Hand-over note: draining work table for wet food rooms

I visited a cheese dairy that sets filled moulds out to drain on improvised benches. Two butchers on my round asked for the same thing. They need a steel work table with a shallow tray for a top and an open shelf below. I expect 150 a year, in batches of 20 to 40.

**Use.** The tray needs at least 1.2 m² of flat floor and a rim at least 35 mm high all round. It carries 130 kg, spread out. The shelf carries 65 kg in crates, the smallest 400 x 300 mm, and must not hold water. Neither may take a permanent set.

**Draining.** Whey comes off at up to 6 litres a minute. It must leave unaided at one short end, into the customer's hose of 1 inch (25.4 mm) bore, and no puddles may stay behind.

**Place.** The table stands in a bay 1,950 mm long and comes in through a door 1,000 mm wide. Three people carry it, so 75 kg is the limit. People work at it standing, with the rim between 750 and 1,000 mm above the floor. The floors slope up to 1.5% in any direction. The table must not rock, and the tray must drain the same way everywhere.

**Cleaning.** It is hosed down after every shift with hot water and detergent. There is no brine. Inside corners where food lies need a radius of 3 mm or more. No hollow may take in wash water.

**Cost and maker.** We can sell it if it leaves the works at 900 euros or less. The maker is a small sheet and tube fabricator. At this volume there is no money for dedicated press tools, and only one welder there is good enough for food surfaces, so his hours are the bottleneck.

# The design

**What the loads and the floor ask for**

I size for 1,500 N on the tray and 750 N on the shelf, a little above the 130 and 65 kg asked. With about 71 kg of table, each foot carries (1,500 + 750 + 697) / 4 = 737 N. If the loaded table is dragged at a friction of 0.6, each foot also sees 442 N sideways. I add one local case: 1,000 N at the middle of the end rail that the drain weakens.

The feet stand 1,600 x 800 mm apart. A 1.5% slope along the diagonal is then 27 mm of height to make up.

**One sheet for the tray**

The tray is 1,700 x 900 mm outside, with a flat floor of 1,635 x 835 mm. Unfolded it is about 1,770 x 970 mm, so it comes out of one 2,000 x 1,000 mm stock sheet, which serves the cost aim.

A flat floor with edge strips welded on would need 4.9 m of weld where food lies. Folding leaves only four short corner seams and the ring round the drain for the one good welder. The blank is laser cut from brushed 304 sheet, 1.5 mm thick, and takes twelve bends on the press brake, all with a 5 mm inside radius. The walls rise 40 mm and lean out 12°. A 20 mm lip with a 10 mm downturn gives a round edge that drips about 19 mm clear of the wall.

There is no brine, so I don't pay for 316L.

**Making it fall toward the hose**

The left legs are 725 mm long at the front and 739 mm at the rear. That is 14 mm over 1,600 mm, a fall of 0.875%. With no cross fall a film would stay along the whole low wall, so the right legs are 7 mm longer, 732 and 746 mm, which gives the same fall over the 800 mm to the left. Equal legs would be simpler to saw, but the feet would then have to give the 21 mm. Of their 30 mm of travel 9 mm would remain, enough for a 0.5% floor and not for 1.5%.

The spout is 1 inch sanitary tube, 25.4 mm outside, to fit the hose. Set just inside the end rail, it would leave a strip of floor about 37 mm wide below its hole. I pass it through the rail instead, so the drain hole starts 4.5 mm from the floor's low edge. Its mouth and weld lie 0.5 mm below the floor. It stands 39 mm out under the rail for the hose, beside the left front leg, where the floor is lowest. The 17 mm between them leave room for the hose and its clip.

**A frame that shuts its own tubes**

The top is a mitred ring of 40 x 40 x 2 mm square tube, set on the ends of the legs. Rails fitted between the legs would leave four leg tops to cap and would hang the load on the welds in shear. The ring presses on the legs and closes them.

The spout settles the tube size. Its hole, countersunk to 28 mm for the weld, would leave 1 mm each side in a 30 mm tube. In the 40 mm tube, 1,000 N at mid span gives 1,000 x 800 / 4 = 200 N·m. Even if all of it reached the hole, 50 mm from the middle of the leg, the remaining section modulus of 1.67 cm³ would see 120 MPa. Grade 304 yields at about 210 MPa.

Five bearers divide the tray into 267 mm bays. With three, a simply supported strip of the loaded sheet would drop 4.3 mm over the 360 mm between them, where the fall is 3.1 mm, and a pond could stay. Five cut the drop to 4.3 x (227 / 360)⁴ = 0.7 mm, for 4 kg more. Even 1,500 N at the middle of one bearer gives 285 N·m / 3.54 cm³ = 81 MPa. The same 760 mm length of tube serves as bearer and as lower end rail, seven times in each table. All tubes are sawn, and the legs and side rails get 5 mm holes where joints will cover them, so that argon reaches the inside of each weld.

**A shelf that crates can't tip through**

A sheet shelf would hold water, so the shelf is nine slats of 30 x 20 x 1.5 mm tube at 156 mm pitch. A 300 mm crate reaches at least two supports, though barely over an outermost slat. With eight slats the pitch would be 173 mm, and a crate could balance on one.

The slats lie flush with the lower rails, 129 mm above the floor. This leaves 650 mm under the top frame, and the rails tie the legs near their feet, so no diagonal brace stands in the way of crates.

**Feet that level without opening the legs**

Casters would not level the table and fixed pads would rock. I buy M16 x 50 levelling feet with rubber soles. Screwed right out and dragged, a stem sees 442 N x 57 mm / 244 mm³ = 103 MPa. If the pull tips the weight onto two feet, that doubles to 206 MPa, all that annealed 304 bears, so stems of property class 70 must be ordered. The parts list doesn't name the class yet.

A 4 mm foot plate would hold only two turns of M16 thread. The foot therefore screws into a 10 mm nut plate, laser cut and tapped, held by four M8 bolts and replaceable if the thread galls. The foot plate is laser cut too, with a toe turned up on the brake. Above the nut plate the stem needs room inside the leg, so a turned blind cup is welded into the foot plate and keeps water out of the leg.

A plain stem could be unscrewed until it dropped out. Its top thread is therefore punched over once it is through the nut plate, before the plate is bolted on and the cup hides it. That stops the foot at about 30 mm.

Feet, lock nuts, bolts and washers are bought in stainless steel.

**Order of building**

1. Each lower side rail is welded between its two legs. The sides are closed onto the slats and lower end rails, and the foot plates go on.
2. The spout is welded into its rail, then the ring with its bearers is welded up and set on the legs. The leg tops are sawn 0.5° off square to follow the side fall, since on square ends two of the legs would touch only one of their two rails. Lengthwise the ring leans on them, and the weld fills the 0.35 mm wedge.
3. The tray is folded, its corners are welded and tested with water, and it is laid over the spout, welded to it and stitched to the frame.
4. The stem cups go in last, on the cold frame. Until then argon enters through their holes.
5. The welds are dressed, and the frame is polished and passivated. Food-grade silicone then seals the tray to the frame along every rail and bearer. Each foot is screwed through its nut plate and punched, and the plate is bedded in silicone and bolted on.

**Check against the brief**

- **Floor area and rim:** met, 1.36 m² against 1.2 and 40 mm against 35.
- **Bay and door:** met, 1,745 mm long over the toes against 1,950, and 900 mm wide against 1,000.
- **Mass:** met, about 71 kg against 75: tray 20, frame tube 38, slats 7, feet and their plates 6.
- **Rim height:** met, 860 mm at the drain and 883 mm at the opposite corner on a level floor, and 855 to 908 mm over the feet's whole travel, within 750 to 1,000.
- **Loads:** the members worked out above stay below yield. So do a slat with 750 N at its middle, 143 N·m / 0.85 cm³ = 167 MPa, and a side rail with the same, 300 N·m / 3.54 cm³ = 85 MPa. Permanent set is to be tested on the first table.
- **Crates:** met, though barely over the outermost slats, with two supports or more under a 300 mm side. Over an outermost slat the second support may be reached by only 1.5 mm, on a rounded edge, so a crate there can rock slightly. Equal gaps, at 159 mm pitch, would bring the supports beside that slat from 297 to 288 mm apart. The model still has 156 mm.
- **Sloping floor:** met, 30 mm of travel up to the punched thread against 27 mm.
- **Flow:** to be tested with the hose on. With 20 mm of water over it, the 22.2 mm bore passes 0.6 x 387 mm² x 0.63 m/s, or 8.7 litres a minute. At 6 litres a minute about 10 mm stands at the drain, and the pool reaches some 1.1 m up the tray.
- **No puddles:** missed in one corner. The floor over the left front leg lies up to 0.6 mm below the edge of the drain, which the leg keeps from coming nearer, so a film stays there. This is open: the leg must stand back to let the drain into the corner, or the buyer must agree to use a squeegee, and hasn't yet. Under load the sheet also sags. Between the five bearers a simply supported strip would still climb at up to 3.2 x 0.7 / 227 = 1.0% toward the lower bearer, against 0.875% of fall. The side rails add to it: simply supported, each sags 2.8 mm under 750 N spread out and climbs at up to 3.2 x 2.8 / 1,600 = 0.6%. What continuity and the welded corners win back must be worked out before release, with stiffer side rails or longer rear legs if it is too little. The first table is then to be drained under load.
- **Corner radius:** met at the bends, 5 mm against 3. The four corner seams and the weld round the drain depend on grinding and are to be gauged.
- **Closed hollows:** missed at the feet. Every frame tube is welded shut, to be leak tested, and silicone closes the gaps under the tray and over the nut plates, to be proved by hosing. But water can creep past the foot's thread into the stem cup. A rubber ring in a countersink of each nut plate, squeezed onto the stem by the lock nut, must close the thread. To fill a thread 1.2 mm deep it should be some 2.5 mm thick, which takes a countersink about 23 mm wide. The lock nut's face is no wider, so it would press on rubber alone and not lock. The ring and a wider seat for the nut have to be worked out and hosed. The model below doesn't have them, and they hold up its release. Nor does it show the silicone yet.
- **Cost:** not shown. Material, bought parts and hours, the good welder's above all, must be costed against the 900 euros before release. The single stock sheet, 304, one frame tube and the repeated cross rail serve it.

Two more trade-offs remain. The low shelf leaves only 89 mm under its rails for cleaning on a level floor, and 84 mm with the feet screwed right in. The spout's end is plain, so the hose relies on its clip.

design.py (build123d, millimetres) builds the pieces and their assembly, and ends with product, the parts list, where each made piece names the folder of its shop programs.

FILE: design.py
"""Stainless draining table: a folded tray with a spout, on a welded tube frame with a slatted rack."""
from math import atan, cos, degrees, radians, sin, sqrt, tan

from build123d import *


# Frame
FRAME_W, FRAME_L = 840, 1640
TUBE, TUBE_R = 40, 3
TUBE_WALL = 2
FRONT_LEG = 725
RISE = 14  # the rear legs are this much longer, so that the tray falls to the spout
SIDE_RISE = 7  # and the right legs this much, so that it falls to the spout's side too
REAR_LEG = FRONT_LEG + RISE
BEARERS = 5
PURGE_D = 5  # argon passes from tube to tube through holes that the joints cover
PURGE_SHIFT = 12  # keeps the hole over each leg clear of the mitre
INNER_W, INNER_L = FRAME_W - 2 * TUBE, FRAME_L - 2 * TUBE
LEG_X, LEG_Y = (FRAME_W - TUBE) / 2, (FRAME_L - TUBE) / 2
FALL = degrees(atan(RISE / (2 * LEG_Y)))
SIDE_FALL = degrees(atan(SIDE_RISE / (2 * LEG_X)))
BEARER_PITCH = 2 * LEG_Y / (BEARERS + 1)
BEARER_YS = [(i - (BEARERS - 1) / 2) * BEARER_PITCH for i in range(BEARERS)]

# Rack
RAIL_UP = 55  # from the leg's end to the middle of the lower rails
SLAT_W, SLAT_H, SLAT_R = 30, 20, 2.5
SLAT_WALL = 1.5
SLATS = 9
SLAT_PITCH = INNER_L / (SLATS + 1)
SLAT_YS = [(i - (SLATS - 1) / 2) * SLAT_PITCH for i in range(SLATS)]
SLAT_UP = (TUBE - SLAT_H) / 2  # slats are flush with the top of the rails

# Tray
TRAY_W, TRAY_L, TRAY_DEPTH = 900, 1700, 40
SHEET = 1.5
LEAN, LIP, LIP_R, BEND_R = 12, 20, 24, 5
# The lip is turned down: a round edge for hips and hands, which drips clear of the wall.
DROP = 10  # it runs out into the four round corners, whose cut edges are polished round
FOLD = 90 - LEAN
OUTER_R = BEND_R + SHEET
WALL_FLAT = (TRAY_DEPTH - (BEND_R + OUTER_R) * (1 - cos(radians(FOLD)))) / sin(radians(FOLD))
DROP_FLAT = (DROP - OUTER_R * (1 - cos(radians(FOLD)))) / sin(radians(FOLD))
LIP_FLAT = LIP - OUTER_R * (tan(radians(FOLD / 2)) + sin(radians(FOLD))) - DROP_FLAT * cos(radians(FOLD))
RIM = LIP + TRAY_DEPTH * tan(radians(LEAN)) + BEND_R * tan(radians(FOLD / 2))
FLOOR_W, FLOOR_L = TRAY_W - 2 * RIM, TRAY_L - 2 * RIM

# Tray corners: the blank closes them itself. Each is TIG welded from floor to lip on copper backing, with
# filler in the small step at its foot, and ground to a cove
SEAM_GAP = 0.25  # root gap; under half the sheet at the corner's foot
SETBACK = SEAM_GAP / sqrt(2)
BEND_RUN = BEND_R * sin(radians(FOLD))
NOSE, NOSE_TOP = 3.9, 4.25  # the long floor bends run on past the floor's corner, up to the end walls
TAB_W, TAB_L = 3.3, 3.5  # and the end walls reach down over their ends

# Spout: 1 inch sanitary tube (BS 4825-1), for a 1 inch hose
SPOUT_D, SPOUT_WALL, SPOUT_L = 25.4, 1.6, 80
SPOUT_X = 50 - LEG_X  # beside the left front leg, with room for the hose and its clip
SPOUT_Y = -LEG_Y  # through the front rail, so that it drains the floor's lowest edge
SPOUT_SINK = 0.5  # its mouth and its weld lie below the floor
SPOUT_HOLE, SPOUT_SEAM_D = 25.5, 28  # in the rail; the upper weld lies in a countersink, under the tray
DRAIN_D = SPOUT_D + 0.4  # in the tray

# Foot plate
PLATE_W, PLATE_L, PLATE_R = 90, 108, 5
PLATE_T = 4
TOE_W, TOE_L, TOE_R, TOE_ANGLE, TOE_BEND_R = 98, 16, 8, 15, 5
TOE_FLARE = 6  # length over which the toe widens
BOLT_X, BOLT_Y = 60, 75  # a 13 mm socket passes the lower rails
BOLT_HOLE = 9  # M8 clearance, ISO 273

# M8 fasteners: ISO 4017 bolt, ISO 7089 washer
BOLT_D, BOLT_PITCH, BOLT_L, HEAD_H, HEAD_FLATS = 8, 1.25, 16, 5.3, 13
WASHER_D, WASHER_BORE, WASHER_T = 16, 8.4, 1.6

# Levelling foot M16 (bought) with its ISO 4035 lock nut, in a tapped plate bolted under the foot plate
STEM_D, STEM_PITCH, STEM_L = 16, 2, 50
SOLE_D, SOLE_H, DOME_H, FOOT_H, FOOT_FLATS = 50, 5, 17, 27, 17
NUT_H, NUT_FLATS = 8, 24
NUT_PLATE_W, NUT_PLATE_L, NUT_PLATE_T, NUT_PLATE_R = 84, 100, 10, 12
FOOT_TRAVEL = STEM_L - NUT_H - NUT_PLATE_T - STEM_PITCH  # the stem's top thread is punched over, as a stop
FOOT_OUT = 5  # as set on a level floor

# Stem cup: takes the foot's stem inside the leg, and is the last weld, which shuts the frame
CUP_D, CUP_L = 22, 38
CUP_BORE, CUP_DEPTH, DRILL_POINT = 17.5, FOOT_TRAVEL + STEM_PITCH, 140
CUP_SINK = 2  # its weld lies inside the foot plate's hole, clear of the nut plate
CUP_HOLE = CUP_D + 0.3  # in the foot plate; argon is fed through it until then

# Heights above the floor
NUT_PLATE_Z = FOOT_H + FOOT_OUT + NUT_H
PLATE_Z = NUT_PLATE_Z + NUT_PLATE_T
LEG_Z = PLATE_Z + PLATE_T
RAIL_Z = LEG_Z + RAIL_UP
RING_Z = LEG_Z + FRONT_LEG

# Purge holes of each tube: (point on the outer wall, direction into the tube)
LEG_HOLES = [((TUBE / 2, 0, RAIL_UP), (-1, 0, 0)), ((0, TUBE / 2, RAIL_UP), (0, -1, 0))]
LOWER_SIDE_HOLES = [((y, TUBE / 2, SLAT_UP), (0, -1, 0)) for y in SLAT_YS]
TOP_SIDE_HOLES = [((y, TUBE / 2, 0), (0, -1, 0)) for y in BEARER_YS] + [
    ((side * (LEG_Y - PURGE_SHIFT), 0, -TUBE / 2), (0, 0, 1)) for side in (-1, 1)]

BOLT_GRID = GridLocations(BOLT_X, BOLT_Y, 2, 2).locations


def tube(length, plane=Plane.YZ, w=TUBE, h=TUBE, wall=TUBE_WALL, r=TUBE_R, mitred=False, holes=()):
    """A length of hollow section about the plane's origin; mitres are short on the +y side."""
    with BuildPart() as part:
        with BuildSketch(plane):
            RectangleRounded(w, h, r)
            RectangleRounded(w - 2 * wall, h - 2 * wall, r - wall, mode=Mode.SUBTRACT)
        extrude(amount=length / 2, both=True)
        if mitred:
            for side in (-1, 1):
                split(bisect_by=Plane((side * (length - w) / 2, 0, 0), z_dir=(side, 1, 0)), keep=Keep.BOTTOM)
        for at, inward in holes:
            with BuildSketch(Plane(at, z_dir=inward)):
                Circle(PURGE_D / 2)
            extrude(amount=wall, mode=Mode.SUBTRACT)
    return part.part


def leg_tube(length, turn):
    """A leg, as long as given on the table's left side, its top sawn to the side fall.
    turn: how far the leg is turned in the table."""
    blank = length + 1
    with BuildPart() as leg:
        add(tube(blank, Plane.XY.offset(blank / 2), holes=LEG_HOLES))
        top = Rot(0, 0, -turn) * Pos(-TUBE / 2, 0, length) * Rot(0, -SIDE_FALL, 0)
        split(bisect_by=Plane(top), keep=Keep.BOTTOM)
    return leg.part


def make_front_leg():
    return leg_tube(FRONT_LEG, 0)


def make_high_front_leg():
    return leg_tube(FRONT_LEG + SIDE_RISE, 90)


def make_rear_leg():
    return leg_tube(REAR_LEG, -90)


def make_high_rear_leg():
    return leg_tube(REAR_LEG + SIDE_RISE, 180)


def make_top_end_rail():
    return tube(FRAME_W, mitred=True)


def make_drain_rail():
    """The top end rail at the low end, with the hole for the spout."""
    with BuildPart() as rail:
        add(make_top_end_rail())
        with Locations((SPOUT_X, 0, TUBE / 2)):
            CounterSinkHole(SPOUT_HOLE / 2, SPOUT_SEAM_D / 2, counter_sink_angle=90)
    return rail.part


def make_top_side_rail():
    return tube(FRAME_L, mitred=True, holes=TOP_SIDE_HOLES)


def make_cross_rail():
    """Lower end rail, and bearer under the tray."""
    return tube(INNER_W)


def make_lower_side_rail():
    return tube(INNER_L, holes=LOWER_SIDE_HOLES)


def make_slat():
    return tube(INNER_W, w=SLAT_W, h=SLAT_H, wall=SLAT_WALL, r=SLAT_R)


def rim_section(plane=Plane.XY):
    """The upper face from the floor's edge outward: wall, lip and downturn, each after its bend."""
    with BuildLine(plane) as section:
        foot = JernArc((0, SHEET), (1, 0), BEND_R, FOLD)
        wall = PolarLine(foot @ 1, WALL_FLAT, FOLD)
        crest = JernArc(wall @ 1, wall % 1, OUTER_R, -FOLD)
        lip = PolarLine(crest @ 1, LIP_FLAT, 0)
        edge = JernArc(lip @ 1, lip % 1, OUTER_R, -FOLD)
        PolarLine(edge @ 1, DROP_FLAT, -FOLD)
    return section.wire()


def tray_wall(out, run, bend_end):
    """Upper faces of the side that ends at x = out, mitred and rounded toward the corners at y = +-run.
    bend_end: the end of its floor bend in plan, from the floor's corner."""
    outline = [*bend_end, (BEND_RUN, BEND_RUN - SETBACK), (RIM, RIM - SETBACK)]
    half = [(out - RIM + x, run - RIM + y) for x, y in outline]
    with BuildPart() as plan:
        with BuildSketch():
            Polygon(*[(x, -y) for x, y in half], *reversed(half), align=None)
            RectangleRounded(2 * out, 2 * run, LIP_R, mode=Mode.INTERSECT)
        extrude(amount=2 * TRAY_DEPTH)
    section = Pos(out - RIM, -run) * rim_section(Plane.XZ)
    return (Shell.extrude(section, (0, 2 * run, 0)) & plan.part).faces()


def corner_tabs():
    """Upper faces of the two tabs under the corners of an end wall."""
    wall = (Pos(FLOOR_L / 2, 0) * rim_section(Plane.XZ)).order_edges()[1]
    with BuildSketch(Plane(wall @ 0, x_dir=(0, -1, 0), y_dir=wall % 0)) as tabs:
        with Locations((FLOOR_W / 2, 0)):
            Polygon((0, 0), (0, -TAB_L), (TAB_W, -TAB_L), (BEND_RUN - SETBACK, 0), align=None)
        mirror(about=Plane.YZ)
    return tabs.sketch.faces()


def make_tray():
    side = tray_wall(TRAY_W / 2, TRAY_L / 2, [(0, NOSE), (BEND_RUN, NOSE_TOP)])
    end = tray_wall(TRAY_L / 2, TRAY_W / 2, [(0, -SEAM_GAP), (BEND_RUN, -SEAM_GAP)]) + corner_tabs()
    with BuildPart() as tray:
        with BuildSketch():
            Rectangle(FLOOR_W, FLOOR_L)
            with Locations((SPOUT_X, SPOUT_Y)):
                Circle(DRAIN_D / 2, mode=Mode.SUBTRACT)
        extrude(amount=SHEET)
        for angle, faces in ((0, side), (90, end), (180, side), (270, end)):
            for face in faces:
                thicken(face.rotate(Axis.Z, angle), SHEET, normal_override=(0, 0, -1))
    return tray.part


def make_spout():
    with BuildPart() as spout:
        with BuildSketch():
            Circle(SPOUT_D / 2)
            Circle(SPOUT_D / 2 - SPOUT_WALL, mode=Mode.SUBTRACT)
        extrude(amount=-SPOUT_L)
    return spout.part


def toe_outline():
    """The toe in its own plane: its root on the x axis, its tip toward -y."""
    with BuildSketch() as toe:
        Polygon((-PLATE_W / 2, 0), (-TOE_W / 2, -TOE_FLARE), (-TOE_W / 2, -TOE_L), (TOE_W / 2, -TOE_L),
                (TOE_W / 2, -TOE_FLARE), (PLATE_W / 2, 0), align=None)
        fillet(toe.vertices().group_by(Axis.Y)[0], TOE_R)
        fillet(toe.vertices().group_by(Axis.Y)[-2], PLATE_R)
    return toe.sketch


def plate_outline():
    """The flat part of the foot plate, with its bolt holes and the hole for the stem cup."""
    with BuildSketch() as plate:
        Rectangle(PLATE_W, PLATE_L)
        fillet(plate.vertices().group_by(Axis.Y)[-1], PLATE_R)
        with Locations(BOLT_GRID):
            Circle(BOLT_HOLE / 2, mode=Mode.SUBTRACT)
        Circle(CUP_HOLE / 2, mode=Mode.SUBTRACT)
    return plate.sketch


def make_foot_plate():
    base, toe = plate_outline(), toe_outline()
    bend_axis = Axis((0, -PLATE_L / 2, PLATE_T + TOE_BEND_R), (-1, 0, 0))
    with BuildPart() as plate:
        extrude(base, PLATE_T)
        revolve(plate.faces().sort_by(Axis.Y)[0], bend_axis, TOE_ANGLE)
        extrude(toe.translate((0, -PLATE_L / 2, 0)).rotate(bend_axis, TOE_ANGLE), PLATE_T)
    return plate.part


def make_stem_cup():
    """A blind sleeve, mouth down."""
    point = CUP_BORE / 2 / tan(radians(DRILL_POINT / 2))
    with BuildPart() as cup:
        with BuildSketch(Plane.XZ):
            Polygon((CUP_BORE / 2, 0), (CUP_D / 2, 0), (CUP_D / 2, CUP_L), (0, CUP_L),
                    (0, CUP_DEPTH + point), (CUP_BORE / 2, CUP_DEPTH), align=None)
        revolve(axis=Axis.Z)
    return cup.part


def make_nut_plate():
    """Tapped for the foot's stem and the four bolts."""
    with BuildPart() as plate:
        with BuildSketch():
            RectangleRounded(NUT_PLATE_W, NUT_PLATE_L, NUT_PLATE_R)
        extrude(amount=NUT_PLATE_T)
        Hole(STEM_D / 2)
        with Locations(BOLT_GRID):
            Hole(BOLT_D / 2)
    return plate.part


def make_levelling_foot():
    with BuildPart() as foot:
        with BuildSketch(Plane.XZ):
            Polygon((0, 0), (SOLE_D / 2, 0), (SOLE_D / 2, SOLE_H), (SOLE_D / 4, DOME_H), (0, DOME_H), align=None)
        revolve(axis=Axis.Z)
        with BuildSketch():
            RegularPolygon(FOOT_FLATS / 2, 6, major_radius=False)
        extrude(amount=FOOT_H)
        with BuildSketch(Plane.XY.offset(FOOT_H)):
            Circle(STEM_D / 2)
        extrude(amount=STEM_L)
    return foot.part


def make_bolt():
    with BuildPart() as bolt:
        with BuildSketch():
            RegularPolygon(HEAD_FLATS / 2, 6, major_radius=False, rotation=30)
        extrude(amount=HEAD_H)
        Cone(HEAD_FLATS / 2 + HEAD_H * sqrt(3), HEAD_FLATS / 2, HEAD_H,
             align=(Align.CENTER, Align.CENTER, Align.MIN), mode=Mode.INTERSECT)
        with BuildSketch():
            Circle(BOLT_D / 2)
        extrude(amount=-BOLT_L)
    return bolt.part


def make_washer():
    with BuildPart() as washer:
        with BuildSketch():
            Circle(WASHER_D / 2)
            Circle(WASHER_BORE / 2, mode=Mode.SUBTRACT)
        extrude(amount=WASHER_T)
    return washer.part


def make_lock_nut():
    with BuildPart() as nut:
        with BuildSketch():
            RegularPolygon(NUT_FLATS / 2, 6, major_radius=False)
        extrude(amount=NUT_H)
        Hole(STEM_D / 2)
    return nut.part


def copies(name, *numbers):
    return [f"{name}-{n}" for n in numbers]


def welds(first, others):
    return [[first, other, "weld"] for other in others]


if __name__ == "__main__":
    front_leg, rear_leg, cross_rail = make_front_leg(), make_rear_leg(), make_cross_rail()
    high_front_leg, high_rear_leg = make_high_front_leg(), make_high_rear_leg()
    drain_rail, top_end_rail, top_side_rail = make_drain_rail(), make_top_end_rail(), make_top_side_rail()
    lower_side_rail, slat, tray, spout = make_lower_side_rail(), make_slat(), make_tray(), make_spout()
    foot_plate, stem_cup, nut_plate = make_foot_plate(), make_stem_cup(), make_nut_plate()
    levelling_foot, lock_nut, bolt, washer = make_levelling_foot(), make_lock_nut(), make_bolt(), make_washer()

    # The middle of the top ring. It leans on the front edges of the leg tops; the welds close the wedge.
    ring = (Pos(-FRAME_W / 2, -FRAME_L / 2, RING_Z) * Rot(FALL, -SIDE_FALL, 0)
            * Pos(FRAME_W / 2, FRAME_L / 2, TUBE / 2))
    drain = ring * Pos(SPOUT_X, SPOUT_Y, TUBE / 2 + SHEET - SPOUT_SINK)
    # Front left, front right, rear left, rear right; the toes point away from the table.
    feet = [Pos(x, y) * Rot(0, 0, turn) for y, turn in ((-LEG_Y, 0), (LEG_Y, 180)) for x in (-LEG_X, LEG_X)]
    bolts = [foot * Pos(0, 0, LEG_Z) * hole for foot in feet for hole in BOLT_GRID]

    assembly = Compound(children=[
        ring * Pos(0, 0, TUBE / 2) * tray,  # Tray-1
        drain * spout,  # Spout-1
        ring * Pos(0, -LEG_Y, 0) * drain_rail,  # Drain rail-1
        ring * Pos(0, LEG_Y, 0) * Rot(0, 0, 180) * top_end_rail,  # Top end rail-1
        ring * Pos(-LEG_X, 0, 0) * Rot(0, 0, -90) * top_side_rail,  # Top side rail-1
        ring * Pos(LEG_X, 0, 0) * Rot(0, 0, 90) * top_side_rail,  # Top side rail-2
        *[ring * Pos(0, y, 0) * cross_rail for y in BEARER_YS],  # Cross rail
        *[Pos(0, y, RAIL_Z) * cross_rail for y in (-LEG_Y, LEG_Y)],  # Cross rail
        Pos(-LEG_X, -LEG_Y, LEG_Z) * front_leg,  # Front leg-1
        Pos(LEG_X, -LEG_Y, LEG_Z) * Rot(0, 0, 90) * high_front_leg,  # High front leg-1
        Pos(-LEG_X, LEG_Y, LEG_Z) * Rot(0, 0, -90) * rear_leg,  # Rear leg-1
        Pos(LEG_X, LEG_Y, LEG_Z) * Rot(0, 0, 180) * high_rear_leg,  # High rear leg-1
        Pos(-LEG_X, 0, RAIL_Z) * Rot(0, 0, -90) * lower_side_rail,  # Lower side rail-1
        Pos(LEG_X, 0, RAIL_Z) * Rot(0, 0, 90) * lower_side_rail,  # Lower side rail-2
        *[Pos(0, y, RAIL_Z + SLAT_UP) * slat for y in SLAT_YS],  # Slat
        *[foot * Pos(0, 0, PLATE_Z) * foot_plate for foot in feet],  # Foot plate
        *[foot * Pos(0, 0, PLATE_Z + CUP_SINK) * stem_cup for foot in feet],  # Stem cup
        *[foot * Pos(0, 0, NUT_PLATE_Z) * nut_plate for foot in feet],  # Nut plate
        *[foot * Pos(0, 0, NUT_PLATE_Z - NUT_H) * lock_nut for foot in feet],  # Lock nut
        *[foot * levelling_foot for foot in feet],  # Levelling foot
        *[at * Pos(0, 0, WASHER_T) * bolt for at in bolts],  # Bolt
        *[at * washer for at in bolts],  # Washer
    ])

    legs = ["Front leg-1", "High front leg-1", "Rear leg-1", "High rear leg-1"]
    top_ends, top_sides = ["Drain rail-1", "Top end rail-1"], copies("Top side rail", 1, 2)
    bearers = copies("Cross rail", *range(1, BEARERS + 1))
    lower_ends, lower_sides = copies("Cross rail", BEARERS + 1, BEARERS + 2), copies("Lower side rail", 1, 2)
    corners, sets = range(1, len(feet) + 1), range(1, len(bolts) + 1)
    slats, plates = copies("Slat", *range(1, SLATS + 1)), copies("Foot plate", *corners)

    # All welds are TIG with 308L filler: all round, but for short stitches from the tray to the frame.
    joins = welds("Tray-1", ["Spout-1"] + top_ends + top_sides + bearers) + welds("Spout-1", ["Drain rail-1"])
    for side in (0, 1):
        joins += welds(top_sides[side], top_ends + bearers) + welds(lower_sides[side], slats)
    for k, leg in enumerate(legs):
        end, side = divmod(k, 2)
        joins += welds(leg, [top_ends[end], top_sides[side], lower_ends[end], lower_sides[side], plates[k]])
    joins += [[f"Stem cup-{n}", f"Foot plate-{n}", "weld"] for n in corners]

    # Each foot is screwed in or out once its lock nut is run down; the threads are greased against galling.
    # The range is that in which the stem fills the nut plate's thread, short of its punched top turn.
    UP, DOWN, RIGHT, FRONT, REAR = [0, 0, 1], [0, 0, -1], [1, 0, 0], [0, -1, 0], [0, 1, 0]
    TURN_IN, TURN_OUT = (360 * mm / STEM_PITCH for mm in (FOOT_OUT, FOOT_TRAVEL - FOOT_OUT))
    bodies, joints = {"table": []}, []
    for n, foot in zip(corners, feet):
        bodies |= {f"foot {n}": [f"Levelling foot-{n}"], f"nut {n}": [f"Lock nut-{n}"]}
        thread = {"type": "screw", "at": foot.position, "axis": DOWN, "pitch": STEM_PITCH}
        joints += [{"name": f"level {n}", "on": "table", "moves": f"foot {n}", **thread, "range": [-TURN_IN, TURN_OUT],
                    "after": {f"lock {n}": TURN_IN}, "holds_by": [f"Lock nut-{n}", f"Nut plate-{n}"]},
                   {"name": f"lock {n}", "on": f"foot {n}", "moves": f"nut {n}", **thread, "range": [0, TURN_IN]}]

    STEEL = {"material": "stainless steel 304", "finish": "polished stainless steel"}
    A2 = {"material": "stainless steel 304", "finish": "stainless steel"}
    product = {
        "name": "Stainless draining table with tray top and slatted shelf",
        "yearly": 150,
        "pieces": {
            "Tray": {"folder": "tray", **STEEL, "finish": "brushed stainless steel"},
            "Spout": {"folder": "spout", **STEEL},
            "Drain rail": {"folder": "drain_rail", **STEEL},
            "Top end rail": {"folder": "top_end_rail", **STEEL},
            "Top side rail": {"folder": "top_side_rail", **STEEL},
            "Cross rail": {"folder": "cross_rail", **STEEL},
            "Front leg": {"folder": "front_leg", **STEEL},
            "High front leg": {"folder": "high_front_leg", **STEEL},
            "Rear leg": {"folder": "rear_leg", **STEEL},
            "High rear leg": {"folder": "high_rear_leg", **STEEL},
            "Lower side rail": {"folder": "lower_side_rail", **STEEL},
            "Slat": {"folder": "slat", **STEEL},
            "Foot plate": {"folder": "foot_plate", **STEEL},
            "Stem cup": {"folder": "stem_cup", **A2},
            "Nut plate": {"folder": "nut_plate", **A2},
            "Levelling foot": {"bought": f"levelling foot M{STEM_D}x{STEM_L} A2, base {SOLE_D}, rubber sole", **A2,
                               "threads": [{"male": True, "d": STEM_D, "pitch": STEM_PITCH,
                                            "from": [0, 0, FOOT_H], "to": [0, 0, FOOT_H + STEM_L]}]},
            "Lock nut": {"bought": f"ISO4035 M{STEM_D}", **A2},
            "Bolt": {"bought": f"ISO4017 M{BOLT_D}x{BOLT_L}", **A2},
            "Washer": {"bought": f"ISO7089 M{BOLT_D}", **A2},
        },
        "bodies": bodies,
        "joins": joins,
        "joints": joints,

        "order": [
            {"put": lower_sides[:1]},
            {"put": legs[:1], "from": FRONT, "travel": 50},
            {"put": legs[2:3], "from": REAR, "travel": 50},
            {"put": slats + lower_ends, "from": RIGHT, "travel": 50},
            {"group": "right side", "steps": [
                {"put": lower_sides[1:]},
                {"put": legs[1:2], "from": FRONT, "travel": 50},
                {"put": legs[3:], "from": REAR, "travel": 50}]},
            {"put": ["@right side"], "from": RIGHT, "travel": 50},
            {"put": plates, "from": DOWN, "travel": 50},
            {"group": "drain", "steps": [
                {"put": ["Drain rail-1"]},
                {"put": ["Spout-1"], "from": list(-Plane(drain).z_dir), "travel": 60}]},
            {"group": "ring", "steps": [
                {"put": top_sides[:1]},
                {"put": ["@drain"], "from": RIGHT, "travel": 100},
                {"put": bearers + top_ends[1:], "from": RIGHT, "travel": 100},
                {"put": top_sides[1:], "from": RIGHT, "travel": 100}]},
            {"put": ["@ring"], "from": UP, "travel": 50},
            {"put": ["Tray-1"], "from": UP, "travel": 50},
            {"put": copies("Stem cup", *corners), "from": DOWN, "travel": 50},
            *[step for n in corners for step in (
                {"group": f"leveller {n}", "steps": [
                    {"put": [f"Levelling foot-{n}"]},
                    {"put": [f"Lock nut-{n}"], "from": UP, "travel": 50},
                    {"put": [f"Nut plate-{n}"], "from": UP, "travel": 50}]},
                {"put": [f"@leveller {n}"], "from": DOWN, "travel": 50})],
            {"put": copies("Washer", *sets), "from": UP, "travel": 100},
            {"put": copies("Bolt", *sets[:len(sets) // 2]), "path": [[0, 0, 150], [0, -200, 0]]},
            {"put": copies("Bolt", *sets[len(sets) // 2:]), "path": [[0, 0, 150], [0, 200, 0]]},
        ],
        "show": [
            {"move": {f"{joint} {n}": angle for n in (1, 2)}, "seconds": 1.5}
            for joint, angle in (("lock", TURN_IN), ("level", -TURN_IN), ("level", 0), ("lock", 0))],
        "carries": [{"on": ["Tray-1"], "newtons": 1500}, {"on": slats, "newtons": 750}],
        "spec": {
            "size": [1745, TRAY_W, 883],  # the length is over the toes
            "grams": 70600,
            "flows": [{"of": "water", "bar": 0, "bore": 20,
                       "in": (drain * Pos(0, 0, -10)).position,
                       "out": (drain * Pos(0, 0, 10 - SPOUT_L)).position}],
        },
    }
